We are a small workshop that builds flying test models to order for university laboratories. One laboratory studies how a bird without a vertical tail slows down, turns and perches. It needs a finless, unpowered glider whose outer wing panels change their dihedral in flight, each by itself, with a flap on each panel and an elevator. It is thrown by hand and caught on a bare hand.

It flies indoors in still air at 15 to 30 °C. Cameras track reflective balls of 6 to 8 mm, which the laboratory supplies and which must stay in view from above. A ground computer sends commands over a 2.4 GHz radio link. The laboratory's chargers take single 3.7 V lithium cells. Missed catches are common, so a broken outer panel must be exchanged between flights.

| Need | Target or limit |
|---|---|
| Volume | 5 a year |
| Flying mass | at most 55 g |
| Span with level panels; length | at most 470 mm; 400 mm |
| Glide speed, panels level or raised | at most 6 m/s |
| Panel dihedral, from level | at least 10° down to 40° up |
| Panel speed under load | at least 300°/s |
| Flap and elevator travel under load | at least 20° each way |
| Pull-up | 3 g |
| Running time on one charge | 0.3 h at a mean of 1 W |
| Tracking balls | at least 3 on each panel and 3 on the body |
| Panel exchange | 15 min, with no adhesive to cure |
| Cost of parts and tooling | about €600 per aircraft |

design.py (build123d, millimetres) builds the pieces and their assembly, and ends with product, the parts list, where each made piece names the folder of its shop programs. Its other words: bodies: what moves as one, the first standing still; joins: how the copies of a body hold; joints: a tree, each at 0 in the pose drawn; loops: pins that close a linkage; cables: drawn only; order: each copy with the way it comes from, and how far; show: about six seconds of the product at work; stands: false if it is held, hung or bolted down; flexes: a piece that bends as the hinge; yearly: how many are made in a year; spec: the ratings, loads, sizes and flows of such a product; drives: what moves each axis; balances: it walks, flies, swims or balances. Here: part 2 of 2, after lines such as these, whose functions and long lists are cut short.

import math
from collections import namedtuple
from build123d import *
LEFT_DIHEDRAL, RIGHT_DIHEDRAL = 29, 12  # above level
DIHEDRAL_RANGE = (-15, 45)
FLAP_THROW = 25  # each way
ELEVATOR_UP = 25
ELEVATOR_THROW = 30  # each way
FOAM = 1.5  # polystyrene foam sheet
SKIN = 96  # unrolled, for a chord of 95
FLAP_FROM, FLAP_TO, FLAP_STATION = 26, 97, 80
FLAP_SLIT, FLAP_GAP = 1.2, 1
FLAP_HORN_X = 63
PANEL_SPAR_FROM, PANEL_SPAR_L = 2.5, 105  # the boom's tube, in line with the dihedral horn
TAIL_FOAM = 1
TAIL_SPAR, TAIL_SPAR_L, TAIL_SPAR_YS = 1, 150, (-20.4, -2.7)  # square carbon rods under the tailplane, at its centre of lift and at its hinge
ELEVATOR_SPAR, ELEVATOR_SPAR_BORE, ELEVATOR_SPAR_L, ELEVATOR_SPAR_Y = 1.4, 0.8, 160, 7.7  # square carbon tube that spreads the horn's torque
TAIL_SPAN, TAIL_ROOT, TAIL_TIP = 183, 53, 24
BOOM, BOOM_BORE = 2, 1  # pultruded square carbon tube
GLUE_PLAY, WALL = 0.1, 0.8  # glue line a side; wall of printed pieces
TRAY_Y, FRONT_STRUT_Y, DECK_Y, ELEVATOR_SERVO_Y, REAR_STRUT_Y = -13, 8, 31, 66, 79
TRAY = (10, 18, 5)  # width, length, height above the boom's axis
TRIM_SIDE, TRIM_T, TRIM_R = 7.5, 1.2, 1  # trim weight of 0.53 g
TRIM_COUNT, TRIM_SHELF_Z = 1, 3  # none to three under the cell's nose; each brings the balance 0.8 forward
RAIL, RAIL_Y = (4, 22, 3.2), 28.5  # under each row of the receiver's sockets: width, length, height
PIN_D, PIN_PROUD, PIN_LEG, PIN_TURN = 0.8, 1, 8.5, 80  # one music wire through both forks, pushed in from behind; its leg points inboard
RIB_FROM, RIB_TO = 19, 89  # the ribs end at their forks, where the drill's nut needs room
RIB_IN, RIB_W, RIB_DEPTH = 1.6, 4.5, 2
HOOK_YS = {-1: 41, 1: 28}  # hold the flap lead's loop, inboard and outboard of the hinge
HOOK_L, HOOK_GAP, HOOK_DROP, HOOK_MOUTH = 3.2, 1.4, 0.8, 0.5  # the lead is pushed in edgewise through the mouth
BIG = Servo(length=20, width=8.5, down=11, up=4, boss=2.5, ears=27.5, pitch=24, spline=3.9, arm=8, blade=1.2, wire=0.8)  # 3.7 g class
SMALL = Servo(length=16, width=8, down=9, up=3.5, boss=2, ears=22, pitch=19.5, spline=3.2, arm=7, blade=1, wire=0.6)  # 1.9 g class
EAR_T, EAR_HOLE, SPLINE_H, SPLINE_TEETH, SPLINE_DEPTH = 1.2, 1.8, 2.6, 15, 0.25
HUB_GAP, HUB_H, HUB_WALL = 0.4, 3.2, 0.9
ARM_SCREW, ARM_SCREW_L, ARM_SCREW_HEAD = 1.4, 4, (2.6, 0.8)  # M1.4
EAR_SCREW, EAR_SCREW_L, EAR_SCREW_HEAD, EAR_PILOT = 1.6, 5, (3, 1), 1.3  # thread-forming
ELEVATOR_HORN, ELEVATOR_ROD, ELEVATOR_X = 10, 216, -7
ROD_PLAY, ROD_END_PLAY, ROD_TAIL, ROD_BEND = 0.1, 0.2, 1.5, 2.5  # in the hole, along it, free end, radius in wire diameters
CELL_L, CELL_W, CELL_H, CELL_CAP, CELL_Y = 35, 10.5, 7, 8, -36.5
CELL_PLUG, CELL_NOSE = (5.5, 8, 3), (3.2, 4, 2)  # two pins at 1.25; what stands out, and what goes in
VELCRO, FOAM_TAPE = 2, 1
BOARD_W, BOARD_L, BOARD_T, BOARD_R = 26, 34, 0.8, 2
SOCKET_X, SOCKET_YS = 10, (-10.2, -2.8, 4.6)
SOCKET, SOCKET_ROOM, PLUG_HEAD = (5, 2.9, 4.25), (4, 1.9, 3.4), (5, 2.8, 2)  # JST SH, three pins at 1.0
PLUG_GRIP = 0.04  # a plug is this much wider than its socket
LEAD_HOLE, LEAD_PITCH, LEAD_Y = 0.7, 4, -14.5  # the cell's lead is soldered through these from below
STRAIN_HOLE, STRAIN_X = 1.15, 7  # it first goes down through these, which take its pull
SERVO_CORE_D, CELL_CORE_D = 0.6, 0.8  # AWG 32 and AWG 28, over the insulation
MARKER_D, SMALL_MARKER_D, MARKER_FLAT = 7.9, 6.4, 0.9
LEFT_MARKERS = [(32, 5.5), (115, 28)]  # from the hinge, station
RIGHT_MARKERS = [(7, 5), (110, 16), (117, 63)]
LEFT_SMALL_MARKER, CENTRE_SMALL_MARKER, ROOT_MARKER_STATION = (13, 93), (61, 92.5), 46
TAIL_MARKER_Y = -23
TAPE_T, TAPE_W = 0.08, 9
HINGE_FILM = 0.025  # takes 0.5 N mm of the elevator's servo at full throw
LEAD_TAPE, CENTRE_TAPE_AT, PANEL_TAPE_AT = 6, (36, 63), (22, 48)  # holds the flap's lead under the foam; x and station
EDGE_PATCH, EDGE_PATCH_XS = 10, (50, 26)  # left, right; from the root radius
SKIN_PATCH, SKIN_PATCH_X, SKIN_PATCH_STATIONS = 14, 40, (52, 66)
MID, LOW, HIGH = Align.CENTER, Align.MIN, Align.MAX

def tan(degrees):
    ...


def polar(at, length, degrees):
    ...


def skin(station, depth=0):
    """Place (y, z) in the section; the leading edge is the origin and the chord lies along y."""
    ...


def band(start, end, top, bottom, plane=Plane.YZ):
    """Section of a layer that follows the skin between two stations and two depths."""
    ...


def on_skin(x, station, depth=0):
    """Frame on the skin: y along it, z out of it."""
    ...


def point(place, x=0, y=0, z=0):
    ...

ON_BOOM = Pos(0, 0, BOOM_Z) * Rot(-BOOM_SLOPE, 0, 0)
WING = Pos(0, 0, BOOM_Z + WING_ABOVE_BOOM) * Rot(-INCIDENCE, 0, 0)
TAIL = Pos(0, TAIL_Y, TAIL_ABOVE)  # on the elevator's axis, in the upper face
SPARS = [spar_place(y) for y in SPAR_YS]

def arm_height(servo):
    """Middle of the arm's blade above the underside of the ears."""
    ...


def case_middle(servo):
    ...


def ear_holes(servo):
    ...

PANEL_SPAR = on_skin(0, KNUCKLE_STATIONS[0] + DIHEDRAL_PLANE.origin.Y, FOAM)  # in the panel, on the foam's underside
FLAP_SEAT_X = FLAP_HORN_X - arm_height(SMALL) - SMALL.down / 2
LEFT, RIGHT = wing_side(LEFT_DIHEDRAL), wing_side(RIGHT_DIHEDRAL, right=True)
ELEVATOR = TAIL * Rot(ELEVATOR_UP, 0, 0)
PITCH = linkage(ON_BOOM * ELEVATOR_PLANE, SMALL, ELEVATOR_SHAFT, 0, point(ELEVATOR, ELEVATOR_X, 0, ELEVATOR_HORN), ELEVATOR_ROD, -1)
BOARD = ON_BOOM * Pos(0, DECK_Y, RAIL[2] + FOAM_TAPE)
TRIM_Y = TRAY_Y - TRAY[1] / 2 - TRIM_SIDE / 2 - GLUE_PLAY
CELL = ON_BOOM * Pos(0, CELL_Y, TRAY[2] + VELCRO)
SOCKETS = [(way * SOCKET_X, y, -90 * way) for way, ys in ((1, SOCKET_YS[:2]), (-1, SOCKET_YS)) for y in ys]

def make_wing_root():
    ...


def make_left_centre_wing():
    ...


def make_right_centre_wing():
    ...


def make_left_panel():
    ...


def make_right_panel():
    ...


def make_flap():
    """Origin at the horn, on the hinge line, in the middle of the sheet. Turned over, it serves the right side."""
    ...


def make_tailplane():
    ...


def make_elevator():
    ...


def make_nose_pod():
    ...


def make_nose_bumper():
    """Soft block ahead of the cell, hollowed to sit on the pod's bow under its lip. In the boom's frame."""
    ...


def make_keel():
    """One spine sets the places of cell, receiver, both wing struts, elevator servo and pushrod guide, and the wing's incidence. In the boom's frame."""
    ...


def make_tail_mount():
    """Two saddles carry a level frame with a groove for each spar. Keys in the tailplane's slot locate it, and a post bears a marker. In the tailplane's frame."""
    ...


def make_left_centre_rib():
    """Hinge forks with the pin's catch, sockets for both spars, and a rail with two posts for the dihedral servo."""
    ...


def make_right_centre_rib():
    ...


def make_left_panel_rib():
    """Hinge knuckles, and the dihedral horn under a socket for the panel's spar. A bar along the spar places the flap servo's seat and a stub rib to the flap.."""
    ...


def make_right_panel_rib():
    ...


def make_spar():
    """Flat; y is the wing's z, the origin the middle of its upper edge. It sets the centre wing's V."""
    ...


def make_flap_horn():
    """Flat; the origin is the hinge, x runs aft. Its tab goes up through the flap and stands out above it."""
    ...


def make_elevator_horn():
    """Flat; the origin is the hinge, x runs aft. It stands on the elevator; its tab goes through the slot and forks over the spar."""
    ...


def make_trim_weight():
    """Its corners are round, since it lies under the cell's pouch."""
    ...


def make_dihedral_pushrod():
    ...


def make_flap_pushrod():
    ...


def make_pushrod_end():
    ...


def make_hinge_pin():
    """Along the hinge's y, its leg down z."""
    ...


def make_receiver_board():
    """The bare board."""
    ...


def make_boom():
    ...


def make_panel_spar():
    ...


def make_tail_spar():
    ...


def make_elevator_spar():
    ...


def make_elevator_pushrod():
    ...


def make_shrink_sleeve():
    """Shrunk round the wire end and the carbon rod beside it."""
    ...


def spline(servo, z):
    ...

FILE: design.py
def servo_case(servo):
    """Shaft along z, the ears' underside at z = 0, the long end at -x."""
    middle = case_middle(servo)
    with BuildPart() as case:
        with BuildSketch(Plane.XY.offset(-servo.down)):
            with Locations((middle, 0)):
                RectangleRounded(servo.length, servo.width, 0.6)
        extrude(amount=servo.down + servo.up)
        for z in (2 - servo.down, -2):  # seams of floor and lid
            with BuildSketch(Plane.XY.offset(z)):
                with Locations((middle, 0)):
                    Rectangle(servo.length + 1, servo.width + 1)
                    RectangleRounded(servo.length - 0.3, servo.width - 0.3, 0.5, mode=Mode.SUBTRACT)
            extrude(amount=0.2, mode=Mode.SUBTRACT)
        with BuildSketch():
            with Locations((middle, 0)):
                RectangleRounded(servo.ears, servo.width - 2, 1.5)
            with Locations(*[(x, 0) for x in ear_holes(servo)]):
                Circle(EAR_HOLE / 2, mode=Mode.SUBTRACT)
        extrude(amount=EAR_T)
        with BuildSketch(Plane.XY.offset(servo.up)):  # gear cover
            Circle(servo.width / 2 - 0.2)
            with Locations((-servo.width / 2 - 0.5, 0)):
                Circle(servo.width / 4)
        extrude(amount=servo.boss)
        with Locations((0, 0, servo.up + servo.boss)):
            Hole(servo.spline / 2 + 0.05, 4)
    return case.part


def servo_output(servo):
    top = servo.up + servo.boss
    with BuildPart() as output:
        with Locations((0, 0, top + HUB_GAP)):
            Cylinder(servo.spline / 2, 3.95 + HUB_GAP, align=(MID, MID, HIGH))
        extrude(spline(servo, top + HUB_GAP), SPLINE_H - HUB_GAP)
        with Locations((0, 0, top + SPLINE_H)):
            Hole(ARM_SCREW / 2, ARM_SCREW_L + 0.5)
    return output.part


def servo_arm(servo):
    low = servo.up + servo.boss + HUB_GAP
    hub = servo.spline / 2 + HUB_WALL
    with BuildPart() as arm:
        with Locations((0, 0, low)):
            Cylinder(hub, HUB_H, align=(MID, MID, LOW))
        with BuildSketch(Plane.XY.offset(low + HUB_H)):
            Polygon((0, 0.3 - hub), (servo.arm, -1.5), (servo.arm, 1.5), (0, hub - 0.3), align=None)
            with Locations((servo.arm, 0)):
                Circle(1.5)
            with Locations((servo.arm, 0), (servo.arm - 2.5, 0)):
                Circle((servo.wire + ROD_PLAY) / 2, mode=Mode.SUBTRACT)
        extrude(amount=-servo.blade)
        extrude(spline(servo, low), SPLINE_H - HUB_GAP, mode=Mode.SUBTRACT)
        Hole(ARM_SCREW / 2 + 0.1)
    return arm.part


def make_dihedral_servo_case():
    return servo_case(BIG)


def make_dihedral_servo_output():
    return servo_output(BIG)


def make_dihedral_servo_arm():
    return servo_arm(BIG)


def make_small_servo_case():
    return servo_case(SMALL)


def make_small_servo_output():
    return servo_output(SMALL)


def make_small_servo_arm():
    return servo_arm(SMALL)


def pan_screw(diameter, length, head):
    with BuildPart() as screw:
        Cylinder(head[0] / 2, head[1], align=(MID, MID, LOW))
        fillet(screw.edges().sort_by(Axis.Z)[-1], head[1] / 2)
        Cylinder(diameter / 2, length, align=(MID, MID, HIGH))
        with Locations((0, 0, head[1])):
            for turn in (0, 90):  # cross recess
                Box(diameter, diameter / 4, head[1], rotation=(0, 0, turn), mode=Mode.SUBTRACT)
    return screw.part


def make_arm_screw():
    return pan_screw(ARM_SCREW, ARM_SCREW_L, ARM_SCREW_HEAD)


def make_servo_screw():
    return pan_screw(EAR_SCREW, EAR_SCREW_L, EAR_SCREW_HEAD)


def make_cell():
    """Pouch from y = 0; its cap is a piece of the same unit."""
    with BuildPart() as cell:
        Box(CELL_W, CELL_L - CELL_CAP, CELL_H, align=(MID, LOW, LOW))
        fillet(cell.edges().filter_by(Axis.Y), 1.2)
        chamfer(cell.faces().sort_by(Axis.Y)[0].edges(), 0.6)
    return cell.part


def make_cell_cap():
    with BuildPart() as cap:
        with Locations((0, CELL_L, 0)):
            Box(CELL_W + 0.4, CELL_CAP, CELL_H, align=(MID, HIGH, LOW))
        fillet(cap.edges().filter_by(Axis.Y), 0.8)
        with Locations((0, CELL_L, CELL_H - 2.5)):
            Box(*CELL_NOSE, align=(MID, HIGH, MID), mode=Mode.SUBTRACT)
    return cap.part


def make_cell_plug():
    with BuildPart() as plug:
        Box(*CELL_PLUG, align=(MID, LOW, MID))
        fillet(plug.edges().filter_by(Axis.Y), 0.5)
        Box(CELL_NOSE[0] + PLUG_GRIP, *CELL_NOSE[1:], align=(MID, HIGH, MID))
    return plug.part


def make_servo_socket():
    with BuildPart() as socket:
        Box(*SOCKET, align=(MID, MID, LOW))
        with Locations((0, 0, SOCKET[2])):
            Box(*SOCKET_ROOM, align=(MID, MID, HIGH), mode=Mode.SUBTRACT)
            with Locations((0, SOCKET_ROOM[1] / 2, 0)):  # keyway
                Box(2, 0.5, SOCKET_ROOM[2], align=(MID, MID, HIGH), mode=Mode.SUBTRACT)
    return socket.part


def make_servo_plug():
    with BuildPart() as plug:
        Box(*PLUG_HEAD, align=(MID, MID, LOW))
        Box(SOCKET_ROOM[0] + PLUG_GRIP, *SOCKET_ROOM[1:], align=(MID, MID, HIGH))
        with Locations((0, SOCKET_ROOM[1] / 2, 0)):  # key
            Box(2, 0.5, SOCKET_ROOM[2], align=(MID, MID, HIGH))
    return plug.part


def marker_ball(diameter):
    with BuildPart() as ball:
        with Locations((0, 0, diameter / 2 - MARKER_FLAT)):
            Sphere(diameter / 2)
        split(bisect_by=Plane.XY, keep=Keep.TOP)
    return ball.part


def make_marker():
    return marker_ball(MARKER_D)


def make_small_marker():
    return marker_ball(SMALL_MARKER_D)


def pad(width, length, thickness):
    with BuildPart() as part:
        Box(width, length, thickness, align=(MID, MID, LOW))
    return part.part


def make_cell_pad():
    return pad(TRAY[0] - 2, TRAY[1] - 2, VELCRO)


def make_receiver_pad():
    return pad(RAIL[0], RAIL[1], FOAM_TAPE)


def hinge_tape(length, angle):
    """Tape along x on the upper face of a hinge, whose rear half is raised by the angle."""
    half, lift = TAPE_W / 2, (-HINGE_FILM * tan(angle / 2), HINGE_FILM)
    with BuildPart() as tape:
        with BuildSketch(Plane.YZ):
            tip = polar((0, 0), half, angle)
            Polygon((-half, 0), (0, 0), tip, polar(tip, HINGE_FILM, angle + 90), lift, (-half, HINGE_FILM), align=None)
        extrude(amount=length / 2, both=True)
    return tape.part


def make_flap_tape():
    return hinge_tape(FLAP_TO - FLAP_FROM - 2 * FLAP_SLIT, 0)


def make_elevator_tape():
    return hinge_tape(TAIL_SPAN - 4, ELEVATOR_UP)


def make_lead_tape():
    """Stuck under the foam on both sides of a lead that runs along x."""
    lead, rise = 2 * SERVO_CORE_D, SERVO_CORE_D + 0.15
    half = [(-TAPE_W / 2, 0), (-lead - rise, 0), (-lead, -rise)]
    face = half + [(-y, z) for y, z in half[::-1]]
    with BuildPart() as tape:
        with BuildSketch(Plane.YZ):
            Polygon(*face, *[(y, z - TAPE_T) for y, z in face[::-1]], align=None)
        extrude(amount=LEAD_TAPE / 2, both=True)
    return tape.part


def patch(width, start, end):
    with BuildPart() as tape:
        extrude(band(start, end, -TAPE_T, 0), width / 2, both=True)
    return tape.part


def make_edge_patch():
    return patch(EDGE_PATCH, 0.3, EDGE_PATCH - 1)


def make_skin_patch():
    return patch(SKIN_PATCH, *SKIN_PATCH_STATIONS)


# ================================================================ assembly
if __name__ == "__main__":
    sides = ((LEFT, 1), (RIGHT, -1))
    lifts, trims = [LEFT.lift, RIGHT.lift], [LEFT.trim, RIGHT.trim, PITCH]
    upright = Plane.YZ.location
    rod_ends = (PITCH.rod, PITCH.rod * Pos(ELEVATOR_ROD, 0, 0) * Rot(0, 0, 180))
    sockets = [BOARD * Pos(x, y, BOARD_T) * Rot(0, 0, turn) for x, y, turn in SOCKETS]
    flap, flap_horn, flap_tape, flap_rod = make_flap(), make_flap_horn(), make_flap_tape(), make_flap_pushrod()
    big_case, big_output, big_arm, big_rod = make_dihedral_servo_case(), make_dihedral_servo_output(), make_dihedral_servo_arm(), make_dihedral_pushrod()
    small_case, small_output, small_arm = make_small_servo_case(), make_small_servo_output(), make_small_servo_arm()
    arm_screw, servo_screw, pin, rod_end, shrink = make_arm_screw(), make_servo_screw(), make_hinge_pin(), make_pushrod_end(), make_shrink_sleeve()
    socket, plug, marker, small_marker, edge_patch, skin_patch = make_servo_socket(), make_servo_plug(), make_marker(), make_small_marker(), make_edge_patch(), make_skin_patch()
    spar, panel_spar, tail_spar = make_spar(), make_panel_spar(), make_tail_spar()
    receiver_pad, trim_weight, lead_tape = make_receiver_pad(), make_trim_weight(), make_lead_tape()

    assembly = Compound(children=[
        ON_BOOM * make_boom(),  # Boom-1
        ON_BOOM * make_keel(),  # Keel-1
        TAIL * make_tail_mount(),  # Tail mount-1
        ON_BOOM * make_nose_pod(),  # Nose pod-1
        ON_BOOM * make_nose_bumper(),  # Nose bumper-1
        WING * make_wing_root(),  # Wing root-1
        LEFT.half * make_left_centre_wing(),  # Left centre wing-1
        RIGHT.half * make_right_centre_wing(),  # Right centre wing-1
        *[WING * place * Plane.XZ.location * spar for place in SPARS],  # Spar
        LEFT.hinge * make_left_centre_rib(),  # Left centre rib-1
        RIGHT.hinge * make_right_centre_rib(),  # Right centre rib-1
        *[side.hinge * Rot(0, way * PIN_TURN, 0) * pin for side, way in sides],  # Hinge pin
        LEFT.rib * make_left_panel_rib(),  # Left panel rib-1
        RIGHT.rib * make_right_panel_rib(),  # Right panel rib-1
        *[side.panel * PANEL_SPAR * Pos(way * (PANEL_SPAR_FROM + PANEL_SPAR_L / 2), 0, 0) * panel_spar for side, way in sides],  # Panel spar
        LEFT.panel * make_left_panel(),  # Left panel-1
        RIGHT.panel * make_right_panel(),  # Right panel-1
        LEFT.flap * Pos(0, 0, -FOAM / 2) * flap,  # Flap-1
        RIGHT.flap * Pos(0, 0, -FOAM / 2) * Rot(0, 180, 0) * flap,  # Flap-2
        *[side.flap * Pos(way * ((FLAP_FROM + FLAP_TO) / 2 - FLAP_HORN_X), 0, 0) * flap_tape for side, way in sides],  # Flap tape
        *[side.flap * upright * flap_horn for side, way in sides],  # Flap horn
        TAIL * make_tailplane(),  # Tailplane-1
        *[TAIL * Pos(0, y, -TAIL_FOAM) * tail_spar for y in TAIL_SPAR_YS],  # Tail spar
        ELEVATOR * make_elevator(),  # Elevator-1
        ELEVATOR * Pos(0, ELEVATOR_SPAR_Y, -TAIL_FOAM) * make_elevator_spar(),  # Elevator spar-1
        TAIL * make_elevator_tape(),  # Elevator tape-1
        ELEVATOR * Pos(ELEVATOR_X, 0, 0) * upright * make_elevator_horn(),  # Elevator horn-1
        *[link.case * big_case for link in lifts],  # Dihedral servo case
        *[link.arm * big_output for link in lifts],  # Dihedral servo output
        *[link.arm * big_arm for link in lifts],  # Dihedral servo arm
        *[link.case * Pos(x, 0, EAR_T) * servo_screw for link in lifts for x in ear_holes(BIG)],  # Servo screw
        *[link.case * small_case for link in trims],  # Small servo case
        *[link.arm * small_output for link in trims],  # Small servo output
        *[link.arm * small_arm for link in trims],  # Small servo arm
        *[link.arm * Pos(0, 0, arm_height(servo) + servo.blade / 2) * arm_screw for servo, links in ((BIG, lifts), (SMALL, trims)) for link in links],  # Arm screw
        *[link.rod * big_rod for link in lifts],  # Dihedral pushrod
        *[link.rod * flap_rod for link in trims[:2]],  # Flap pushrod
        PITCH.rod * make_elevator_pushrod(),  # Elevator pushrod-1
        *[place * rod_end for place in rod_ends],  # Pushrod end
        *[place * shrink for place in rod_ends],  # Shrink sleeve
        *[ON_BOOM * Pos(way * SOCKET_X, RAIL_Y, RAIL[2]) * receiver_pad for way in (1, -1)],  # Receiver pad
        BOARD * make_receiver_board(),  # Receiver board-1
        *[place * socket for place in sockets],  # Servo socket
        *[place * Pos(0, 0, SOCKET[2]) * plug for place in sockets],  # Servo plug
        *[ON_BOOM * Pos(0, TRIM_Y, TRIM_SHELF_Z + k * TRIM_T) * trim_weight for k in range(TRIM_COUNT)],  # Trim weight
        ON_BOOM * Pos(0, TRAY_Y, TRAY[2]) * make_cell_pad(),  # Cell pad-1
        CELL * make_cell(),  # Cell-1
        CELL * make_cell_cap(),  # Cell cap-1
        CELL * Pos(0, CELL_L, CELL_H - 2.5) * make_cell_plug(),  # Cell plug-1
        *[LEFT.panel * on_skin(x, station) * marker for x, station in LEFT_MARKERS],  # Marker
        *[RIGHT.panel * on_skin(-x, station) * marker for x, station in RIGHT_MARKERS],  # Marker
        LEFT.panel * on_skin(*LEFT_SMALL_MARKER) * small_marker,  # Small marker-1
        RIGHT.half * on_skin(-CENTRE_SMALL_MARKER[0], CENTRE_SMALL_MARKER[1]) * small_marker,  # Small marker-2
        WING * on_skin(0, ROOT_MARKER_STATION) * small_marker,  # Small marker-3
        TAIL * Pos(0, TAIL_MARKER_Y, 0.2) * small_marker,  # Small marker-4
        *[side.half * Pos(way * x, 0, 0) * edge_patch for (side, way), x in zip(sides, EDGE_PATCH_XS)],  # Edge patch
        *[side.half * Pos(way * SKIN_PATCH_X, 0, 0) * skin_patch for side, way in sides],  # Skin patch
        *[frame * on_skin(way * x, station, FOAM) * lead_tape for side, way in sides for frame, (x, station) in ((side.half, CENTRE_TAPE_AT), (side.panel, PANEL_TAPE_AT))],  # Lead tape
    ])


# ================================================================ product
def at(place, x=0, y=0, z=0):
    return [round(v, 3) for v in point(place, x, y, z)]


def toward(place, x=0, y=0, z=0):
    return [round(v, 5) for v in (point(place, x, y, z) - place.position).normalized()]


def copies(name, *numbers):
    return [f"{name}-{n}" for n in numbers]


def made(folder, material, finish, **more):
    return {"folder": folder, "material": material, "finish": finish, **more}


def bought(name, material, finish, grams, **more):
    return {"bought": name, "material": material, "finish": finish, "grams": grams, **more}


def thread(male, diameter, pitch, start, end):
    return {"male": male, "d": diameter, "pitch": pitch, "from": start, "to": end}


def output_thread(servo):
    top = servo.up + servo.boss + SPLINE_H
    return [thread(False, ARM_SCREW, 0.3, [0, 0, top], [0, 0, top - ARM_SCREW_L])]


def put(names, place, x=0, y=0, z=0, travel=20):
    return {"put": [names] if isinstance(names, str) else names, "from": toward(place, x, y, z), "travel": travel}


def threaded(name):
    """A Z-bend is rocked through its hole."""
    return {"put": [name], "in_place": "threaded"}


def servo_unit(kind, n):
    return [f"{kind} servo case-{n}", f"{kind} servo output-{n}"]


def arm_steps(arm, rod, screw, link):
    # The wire is hooked into the horn and the loose arm, and then the arm is pushed onto the centred spline
    return [put(arm, link.arm, z=1, travel=4), threaded(rod), put(f"Arm screw-{screw}", link.arm, z=1, travel=6)]


def linkage_joints(name, on, link):
    shaft = toward(link.case, z=1)
    return [{"name": f"{name} servo", "type": "hinge", "on": on, "moves": f"{name} arm", "at": at(link.case), "axis": shaft},
            {"name": f"{name} pushrod", "type": "hinge", "on": f"{name} arm", "moves": f"{name} pushrod", "at": at(link.rod), "axis": shaft}]


def servo_lead(socket, *through):
    """Ground, supply and pulse side by side, from pins 1, 2 and 3 of a socket. Each stop is a body, a frame, and a place and a direction in that frame."""
    stops, across = [], Vector(toward(BOARD * Rot(0, 0, SOCKETS[socket][2]), x=1))
    for body, place, where, way in (from_plug(socket), *through):
        flat = Vector(toward(place, -way[1], way[0]) if any(way[:2]) else toward(place, y=1))
        across = flat if flat.dot(across) >= 0 else -flat
        stops.append((body, place, where, way, across))
    return [{"d": SERVO_CORE_D, "finish": f"{colour} plastic",
             "through": [[body, at(Pos(across * k * SERVO_CORE_D) * place, *where), toward(place, *way)] for body, place, where, way, across in stops]}
            for k, colour in enumerate(("brown", "red", "orange"), -1)]


def from_plug(n):
    x, y, turn = SOCKETS[n]
    return "frame", BOARD, (x, y, BOARD_T + SOCKET[2] + PLUG_HEAD[2]), (0, 0, 1)


def wing_leads(hand, side, way, first_socket):
    """From the receiver up to the foam and outward under it; the flap's lead crosses the hinge in a slack loop between two hooks."""
    hook_x, hook_z, out = RIB_IN + RIB_W - WALL / 2, -HOOK_DROP - HOOK_GAP / 2, (way, 0, 0)
    panel = f"{hand} panel"

    def taped(body, frame, x, station):
        return [(body, frame, (way * (x + end * LEAD_TAPE), *skin(station, FOAM + SERVO_CORE_D / 2 + 0.05)), out) for end in (-1, 1)]

    return [*servo_lead(first_socket, ("frame", side.half, (way * 10, *skin(RIB_FROM - 6, 11)), (way, 0, 0.3)),
                        ("frame", side.lift.case, (BIG.width / 2 - BIG.length, 0, 1 - BIG.down), (1, 0, 0))),
            *servo_lead(first_socket + 1, ("frame", side.half, (0, *skin(52, 16)), (way * 0.5, 1, 0.8)), *taped("frame", side.half, *CENTRE_TAPE_AT),
                        ("frame", side.hinge, (-way * hook_x, HOOK_YS[-1], hook_z), (way, -0.2, -0.3)),
                        (panel, side.rib, (way * 1.5, sum(HOOK_YS.values()) / 2, -5), (way * 0.25, -1, 0)),
                        (panel, side.rib, (way * hook_x, HOOK_YS[1], hook_z), (way, -0.5, 0.35)), *taped(panel, side.panel, *PANEL_TAPE_AT),
                        (panel, side.panel, (way * (FLAP_SEAT_X - 13), *skin(32, FOAM + BOOM + 2)), (way * 0.2, -1, -0.1)),
                        (panel, side.trim.case, (SMALL.width / 2 - SMALL.length + 2, 0, -SMALL.down), (0, 0, 1)))]


def cell_lead(way, colour):
    """In a slack arch to the board, down through its strain hole and up into its pad."""
    plug, bend = CELL * Pos(way * 0.6, CELL_L + CELL_PLUG[1], CELL_H - 2.5), (STRAIN_X - LEAD_PITCH / 2) / 2
    stops = [((2, LEAD_Y - 3, 12), (0.4, 0.6, 1)), ((STRAIN_X - 2, LEAD_Y, 14), (1, 0.3, 0)), ((STRAIN_X + 0.3, LEAD_Y, 10), (0, 0, -1)), ((STRAIN_X, LEAD_Y, 0), (0, 0, -1)),
             ((STRAIN_X - bend, LEAD_Y, -bend), (-1, 0, 0)), ((LEAD_PITCH / 2, LEAD_Y, 0), (0, 0, 1))]
    return {"d": CELL_CORE_D, "finish": colour,
            "through": [["frame", at(plug), toward(plug, y=1)], *(["frame", at(BOARD, way * x, y, z), toward(BOARD, way * u, v, w)] for (x, y, z), (u, v, w) in stops)]}


BIG_SERVO = "digital micro servo 3.7 g, coreless motor, 250:1 gearbox, potentiometer, 120 deg, 3.7 V 0.45 A, 0.065 N m, 0.06 s"
SMALL_SERVO = "digital micro servo 1.9 g, coreless motor, 200:1 gearbox, potentiometer, 120 deg, 3.7 V 0.2 A, 0.016 N m, 0.07 s"
CELL_NAME = "lithium polymer cell 3.7 V 0.135 Ah 25C, protected, with socket in its cap"
WHITE, BLACK = "white plastic", "black plastic"
BOTH_SPARS, TAIL_SPARS, RECEIVER_PADS = copies("Spar", 1, 2), copies("Tail spar", 1, 2), copies("Receiver pad", 1, 2)
TRIM_WEIGHTS = copies("Trim weight", *range(1, TRIM_COUNT + 1))
# Name, frames, direction of the tip, number of the side, markers on its panel.
HANDS = (("left", LEFT, 1, 1, copies("Marker", 1, 2) + ["Small marker-1"]), ("right", RIGHT, -1, 2, copies("Marker", 3, 4, 5)))

bodies, joins, joints, loops, drives, drive_steps, skin_steps, panel_steps = {"frame": ["Boom-1"]}, [], [], [], [], [], [], []
for hand, side, way, n, markers in HANDS:
    foam, centre_foam, centre_rib, panel_rib = (f"{hand.title()} {piece}-1" for piece in ("panel", "centre wing", "centre rib", "panel rib"))
    dihedral = (LEFT_DIHEDRAL, RIGHT_DIHEDRAL)[n - 1]
    on_centre = [f"Edge patch-{n}", f"Skin patch-{n}", *(["Small marker-2"] if hand == "right" else [])]
    bodies |= {f"{hand} panel": [foam, panel_rib, f"Panel spar-{n}", f"Small servo case-{n}", f"Flap tape-{n}", f"Lead tape-{2 * n}", *markers],
               f"{hand} dihedral arm": [f"Dihedral servo output-{n}", f"Dihedral servo arm-{n}", f"Arm screw-{n}"],
               f"{hand} dihedral pushrod": [f"Dihedral pushrod-{n}"],
               f"{hand} flap": [f"Flap-{n}", f"Flap horn-{n}"],
               f"{hand} flap arm": [f"Small servo output-{n}", f"Small servo arm-{n}", f"Arm screw-{n + 2}"],
               f"{hand} flap pushrod": [f"Flap pushrod-{n}"]}
    joins += [*([piece, centre_foam, "glue"] for piece in (centre_rib, *BOTH_SPARS, "Wing root-1", "Keel-1", f"Lead tape-{2 * n - 1}", *on_centre)),
              *([spar, centre_rib, "glue"] for spar in BOTH_SPARS), [f"Hinge pin-{n}", centre_rib, "snap"],
              *([piece, foam, "glue"] for piece in (panel_rib, f"Panel spar-{n}", f"Flap tape-{n}", f"Lead tape-{2 * n}", *markers)),
              [f"Panel spar-{n}", panel_rib, "glue"], [f"Small servo case-{n}", panel_rib, "glue"], [f"Flap tape-{n}", f"Flap-{n}", "glue"], [f"Flap horn-{n}", f"Flap-{n}", "glue"]]
    joints += [{"name": f"{hand} dihedral", "type": "hinge", "on": "frame", "moves": f"{hand} panel", "at": at(side.hinge), "axis": toward(side.hinge, y=-way),
                "range": [limit - dihedral for limit in DIHEDRAL_RANGE]},
               {"name": f"{hand} flap", "type": "hinge", "on": f"{hand} panel", "moves": f"{hand} flap", "at": at(side.flap), "axis": toward(side.flap, x=1),
                "range": [-FLAP_THROW, FLAP_THROW], "flexes": f"Flap tape-{n}"},
               *linkage_joints(f"{hand} dihedral", "frame", side.lift), *linkage_joints(f"{hand} flap", f"{hand} panel", side.trim)]
    loops += [{"between": [f"{hand} {rod} pushrod", f"{hand} {surface}"], "at": at(link.eye), "axis": toward(link.eye, z=1)}
              for rod, surface, link in (("dihedral", "panel", side.lift), ("flap", "flap", side.trim))]
    # Stall torque times horn over arm is the peak; a servo bears 0.4 of it for good.
    drives += [{"joint": f"{hand} dihedral", "by": servo_unit("Dihedral", n), "rated": 0.039, "peak": 0.097, "speed": 600},
               {"joint": f"{hand} flap", "by": servo_unit("Small", n), "rated": 0.009, "peak": 0.022, "speed": 550}]
    drive_steps += [{"group": f"{hand} drive", "steps": [{"put": servo_unit("Dihedral", n)}, put(centre_rib, side.hinge, z=1),
                                                         put(copies("Servo screw", 2 * n - 1, 2 * n), side.hinge, y=1, travel=16)]},
                    put(f"@{hand} drive", side.half, z=-1)]
    skin_steps += [put(centre_foam, side.half, z=1), put(on_centre, side.half, z=1)]
    panel_steps += [{"group": f"{hand} panel", "steps": [
                        {"put": [panel_rib]}, put(f"Panel spar-{n}", side.panel, z=1), put(foam, side.rib, z=1),
                        put(servo_unit("Small", n), side.seat, z=-1), put(f"Lead tape-{2 * n}", side.panel, z=-1),
                        {"group": f"{hand} flap", "steps": [{"put": [f"Flap-{n}"]}, put(f"Flap horn-{n}", side.flap, z=-1)]}, put(f"@{hand} flap", side.flap, y=1),
                        put(f"Flap tape-{n}", side.flap, z=1), *arm_steps(f"Small servo arm-{n}", f"Flap pushrod-{n}", n + 2, side.trim), put(markers, side.panel, z=1)]},
                    put(f"@{hand} panel", side.hinge, x=way), put(f"Hinge pin-{n}", side.hinge, y=1, travel=SKIN),
                    *arm_steps(f"Dihedral servo arm-{n}", f"Dihedral pushrod-{n}", n, side.lift), put(f"Lead tape-{2 * n - 1}", side.half, z=-1, travel=10)]

product = {
    "name": "Perching fixed-wing glider with articulated wings (micro air vehicle)",
    "yearly": 5,
    "pieces": {
        "Wing root": made("wing_root", "foam", "white foam"),
        "Left centre wing": made("left_centre_wing", "foam", "white foam"),
        "Right centre wing": made("right_centre_wing", "foam", "white foam"),
        "Left panel": made("left_panel", "foam", "white foam"),
        "Right panel": made("right_panel", "foam", "white foam"),
        "Flap": made("flap", "foam", "white foam"),
        "Tailplane": made("tailplane", "foam", "#808480 foam"),
        "Elevator": made("elevator", "foam", "white foam"),
        "Spar": made("spar", "plywood", "plywood"),
        "Nose pod": made("nose_pod", "PS", "#3c3e40 plastic"),
        "Keel": made("keel", "PA12", BLACK),
        "Tail mount": made("tail_mount", "PA12", BLACK),
        "Left centre rib": made("left_centre_rib", "PA12", WHITE),
        "Right centre rib": made("right_centre_rib", "PA12", WHITE),
        "Left panel rib": made("left_panel_rib", "PA12", WHITE),
        "Right panel rib": made("right_panel_rib", "PA12", WHITE),
        "Flap horn": made("flap_horn", "ABS", WHITE),
        "Elevator horn": made("elevator_horn", "ABS", "light grey plastic"),
        "Dihedral pushrod": made("dihedral_pushrod", "spring steel", "steel"),
        "Flap pushrod": made("flap_pushrod", "spring steel", "steel"),
        "Pushrod end": made("pushrod_end", "spring steel", "steel"),
        "Hinge pin": made("hinge_pin", "spring steel", "steel"),
        "Trim weight": made("trim_weight", "stainless steel 304", "stainless steel"),
        "Receiver board": made("receiver_board", "FR4", "black"),
        "Boom": bought("pultruded carbon square tube 2 x 2, bore 1", "carbon fibre", BLACK, 1.48),
        "Panel spar": bought("pultruded carbon square tube 2 x 2, bore 1", "carbon fibre", BLACK, 0.52),
        "Tail spar": bought("pultruded carbon square rod 1 x 1", "carbon fibre", BLACK, 0.23),
        "Elevator spar": bought("pultruded carbon square tube 1.4 x 1.4, bore 0.8", "carbon fibre", BLACK, 0.36),
        "Elevator pushrod": bought("pultruded carbon rod 1", "carbon fibre", BLACK, 0.24),
        "Shrink sleeve": bought("heat-shrink tube 1.6, 2:1", "polyolefin", BLACK, 0.01),
        "Dihedral servo case": bought(BIG_SERVO, "ABS", BLACK, 3.5),
        "Dihedral servo output": bought(BIG_SERVO, "PA6", WHITE, 0.1, threads=output_thread(BIG)),
        "Dihedral servo arm": bought("servo arm 8 mm, spline 3.9 x 15", "PA6", WHITE, 0.1),
        "Small servo case": bought(SMALL_SERVO, "ABS", BLACK, 1.78),
        "Small servo output": bought(SMALL_SERVO, "PA6", WHITE, 0.05, threads=output_thread(SMALL)),
        "Small servo arm": bought("servo arm 7 mm, spline 3.2 x 15", "PA6", WHITE, 0.07),
        "Arm screw": bought("servo arm screw M1.4 x 4, cross recess", "steel", "zinc steel", 0.06, threads=[thread(True, ARM_SCREW, 0.3, [0, 0, 0], [0, 0, -ARM_SCREW_L])]),
        "Servo screw": bought("thread-forming screw 1.6 x 5, pan head, cross recess", "steel", "zinc steel", 0.11, threads=[thread(True, EAR_SCREW, -0.6, [0, 0, 0], [0, 0, -EAR_SCREW_L])]),
        "Cell": bought(CELL_NAME, "foil pouch, lithium polymer", "silver foil", 3.7),
        "Cell cap": bought(CELL_NAME, "ABS", BLACK, 0.4),
        "Cell plug": bought("keyed plug, 2 pins at 1.25, 2 A", "PA6", WHITE, 0.1),
        "Servo socket": bought("JST SH socket BM03B-SRSS-TB, 3 pins, 1 A", "PA6", "beige plastic", 0.06),
        "Servo plug": bought("JST SH plug SHR-03V-S-B, 3 pins, 1 A", "PA6", WHITE, 0.04),
        "Marker": bought("reflective motion capture marker 7.9", "reflective film on a plastic ball", "grey paint", 0.22),
        "Small marker": bought("reflective motion capture marker 6.4", "reflective film on a plastic ball", "grey paint", 0.12),
        "Cell pad": bought("self-adhesive hook-and-loop strip, both halves", "fabric", "black fabric", 0.08),
        "Receiver pad": bought("double-sided foam tape 1 mm", "foam", "black foam", 0.02),
        "Nose bumper": bought("expanded polypropylene block foam 0.03 g/cm3, cut to fit the pod", "foam", "black foam", 0.51),
        "Flap tape": bought("hinge tape 9 wide, film 0.025", "PET", WHITE, 0.03, flexible=True),
        "Elevator tape": bought("clear hinge tape 9 wide, film 0.025", "PET", "clear", 0.08, flexible=True),
        "Lead tape": bought("adhesive tape 6 wide", "PET", "clear", 0.01, flexible=True),
        "Edge patch": bought("adhesive tape 10 wide", "PET", "#d0d6e0 plastic", 0.01, flexible=True),
        "Skin patch": bought("adhesive tape 14 wide", "PET", "#c8c8c0 plastic", 0.02, flexible=True),
    },

    "bodies": bodies | {
        "elevator": ["Elevator-1", "Elevator spar-1", "Elevator horn-1"],
        "elevator arm": ["Small servo output-3", "Small servo arm-3", "Arm screw-5"],
        "elevator pushrod": ["Elevator pushrod-1", *copies("Pushrod end", 1, 2), *copies("Shrink sleeve", 1, 2)],
    },
    # Glue is foam-safe cyanoacrylate; tapes and pads bring their own adhesive.
    "joins": joins + [
        *([piece, "Keel-1", "glue"] for piece in ("Boom-1", "Spar-2", "Nose pod-1", "Small servo case-3", *RECEIVER_PADS)),
        ["Nose bumper-1", "Nose pod-1", "glue"],
        # The trim weights take a dab of foam-safe contact cement, so that they can be prised off again.
        *([weight, under, "glue"] for weight, under in zip(TRIM_WEIGHTS, ["Keel-1", *TRIM_WEIGHTS])),
        *([piece, "Wing root-1", "glue"] for piece in (*BOTH_SPARS, "Keel-1", "Small marker-3")),
        *([piece, "Tail mount-1", "glue"] for piece in ("Boom-1", *TAIL_SPARS, "Tailplane-1", "Small marker-4")), *([spar, "Tailplane-1", "glue"] for spar in TAIL_SPARS),
        ["Elevator horn-1", "Elevator-1", "glue"], ["Elevator spar-1", "Elevator-1", "glue"], ["Elevator spar-1", "Elevator horn-1", "glue"],
        ["Elevator tape-1", "Tailplane-1", "glue"], ["Elevator tape-1", "Elevator-1", "glue"],
        # Each wire end is glued along the carbon rod, and the sleeve is shrunk over both
        *([f"Shrink sleeve-{n}", piece, "glue"] for n in (1, 2) for piece in (f"Pushrod end-{n}", "Elevator pushrod-1")),
        *([strip, "Receiver board-1", "glue"] for strip in RECEIVER_PADS),
        *([f"Servo socket-{n}", "Receiver board-1", "solder"] for n in range(1, 6)),
        # The plugs hold by the friction of their contacts and pull out by hand
        *([f"Servo plug-{n}", f"Servo socket-{n}", "press"] for n in range(1, 6)), ["Cell plug-1", "Cell cap-1", "press"],
        # The pad's halves stick to tray and cell, and peel apart to change the cell
        ["Cell pad-1", "Keel-1", "glue"], ["Cell pad-1", "Cell-1", "glue"],
        ["Cell cap-1", "Cell-1", "glue"],  # bonded by the cell's maker, over its tabs and its cut-out
    ],
    "joints": joints + [
        {"name": "elevator", "type": "hinge", "on": "frame", "moves": "elevator", "at": at(TAIL), "axis": [1, 0, 0],
         "range": [-ELEVATOR_THROW - ELEVATOR_UP, ELEVATOR_THROW - ELEVATOR_UP], "flexes": "Elevator tape-1"},
        *linkage_joints("elevator", "frame", PITCH),
    ],
    "loops": loops + [{"between": ["elevator pushrod", "elevator"], "at": at(PITCH.eye), "axis": [1, 0, 0]}],
    "drives": drives + [{"joint": "elevator", "by": servo_unit("Small", 3), "rated": 0.009, "peak": 0.022, "speed": 550}],
    # Rails: VBAT, 3.7 V from the cell (3.3 A for good; it holds its own cut-out), by its 2 A plug and two leads to the receiver; pulling the plug stops all drives.
    #        3.0 V, 20 mA, from the receiver's regulator, for its radio and controller.
    # Each servo holds its own driver and potentiometer, and takes VBAT, ground and a pulse by one three-core lead and a 1 A plug:
    #        J1 left dihedral 0.45 A, J2 left flap 0.2 A, J3 right dihedral 0.45 A, J4 right flap 0.2 A, J5 elevator 0.2 A; 1.5 A with all stalled.
    "cables": [
        cell_lead(1, "red plastic"), cell_lead(-1, BLACK), *wing_leads("left", LEFT, 1, 0), *wing_leads("right", RIGHT, -1, 2),
        *servo_lead(4, ("frame", BOARD, (-2, 11, 12), (1, 0.8, -0.2)), ("frame", PITCH.case, (SMALL.width / 2 - SMALL.length, 0, 2.5 - SMALL.down), (1, 0, 0))),
    ],
    "order": [
        {"put": ["Keel-1"]}, put("Boom-1", ON_BOOM, z=-1), put("Tail mount-1", ON_BOOM, z=1),
        put(servo_unit("Small", 3), ON_BOOM, z=1),
        put(RECEIVER_PADS, ON_BOOM, z=1),
        {"group": "receiver", "steps": [{"put": ["Receiver board-1"]}, put(copies("Servo socket", 1, 2, 3, 4, 5), BOARD, z=1)]}, put("@receiver", ON_BOOM, z=1),
        put("Tail spar-1", TAIL, y=0.3, z=1), put("Tail spar-2", TAIL, z=1), put("Tailplane-1", TAIL, z=1), put("Small marker-4", TAIL, z=1),
        # The pushrod's rear end is made up on the loose horn, so that its sleeve is shrunk before any foam is near.
        {"group": "elevator", "steps": [{"put": ["Elevator horn-1"]}, threaded("Pushrod end-2"), put("Shrink sleeve-2", PITCH.rod, x=-1), put("Elevator pushrod-1", PITCH.rod, x=-1),
                                        put("Elevator-1", ELEVATOR, z=-1), put("Elevator spar-1", ELEVATOR, z=-1)]},
        put("@elevator", PITCH.rod, x=1, travel=ELEVATOR_ROD),
        {"put": ["Elevator tape-1"], "path": [[0, 0, 2], [0, -15, 0], [0, 0, 20]]},
        # The front lap sets the length: it is closed with servo and elevator at neutral, far from the tail and before the wing is on.
        put("Shrink sleeve-1", PITCH.rod, x=-1, travel=12), *arm_steps("Small servo arm-3", "Pushrod end-1", 5, PITCH),
        # Spars and ribs are a frame that places the foam.
        {"group": "wing", "steps": [{"put": BOTH_SPARS}, *drive_steps, *skin_steps, put("Wing root-1", WING, z=1), put("Small marker-3", WING, z=1)]},
        put("@wing", WING * on_skin(0, 1), y=1, travel=15),
        *panel_steps,
        # The pod is still off, so a finger backs the rail under each socket.
        put(copies("Servo plug", 1, 2, 3, 4, 5), BOARD, z=1, travel=6),
        put("Nose pod-1", ON_BOOM, z=-1), put("Nose bumper-1", ON_BOOM, y=-1),
        *(put(weight, ON_BOOM, z=1) for weight in TRIM_WEIGHTS), put("Cell pad-1", ON_BOOM, z=1), put(["Cell-1", "Cell cap-1"], ON_BOOM, y=-0.5, z=1),
        {"put": ["Cell plug-1"], "path": [[v * far for v in toward(ON_BOOM, *way)] for way, far in (((0, 1, 0), 5), ((0, 0, 1), 6), ((0, -1, 0), 60))]},
    ],
    "show": [
        {"move": {"left dihedral": 45 - LEFT_DIHEDRAL, "right dihedral": 45 - RIGHT_DIHEDRAL, "left flap": -15, "right flap": -15, "elevator": -ELEVATOR_UP}, "seconds": 1.2},
        {"move": {"right dihedral": -15 - RIGHT_DIHEDRAL, "left flap": 20, "right flap": -25}, "seconds": 1.2},
        {"move": {"left dihedral": -15 - LEFT_DIHEDRAL, "right dihedral": 45 - RIGHT_DIHEDRAL, "left flap": -25, "right flap": 20, "elevator": -20 - ELEVATOR_UP}, "seconds": 1.4},
        {"move": {"left dihedral": -LEFT_DIHEDRAL, "right dihedral": -RIGHT_DIHEDRAL, "left flap": -15, "right flap": -15, "elevator": ELEVATOR_THROW - ELEVATOR_UP}, "seconds": 1.2},
        {"move": {"left dihedral": 0, "right dihedral": 0, "left flap": 0, "right flap": 0, "elevator": 0}, "seconds": 1},
    ],
    "balances": True,
    "stands": False,  # no landing gear: it is thrown by hand and caught on a hand
    "spec": {"grams": 44.5, "volts": 3.7, "watts": 1, "run_hours": 0.3, "size": [None, 390, None],
             # Hinge moments in a pull-up at 3 g.
             "loads": [*({"joint": f"{hand} {joint}", "newton_metres": moment} for hand in ("left", "right") for joint, moment in (("dihedral", 0.024), ("flap", 0.005))),
                       {"joint": "elevator", "newton_metres": 0.006}]},
}
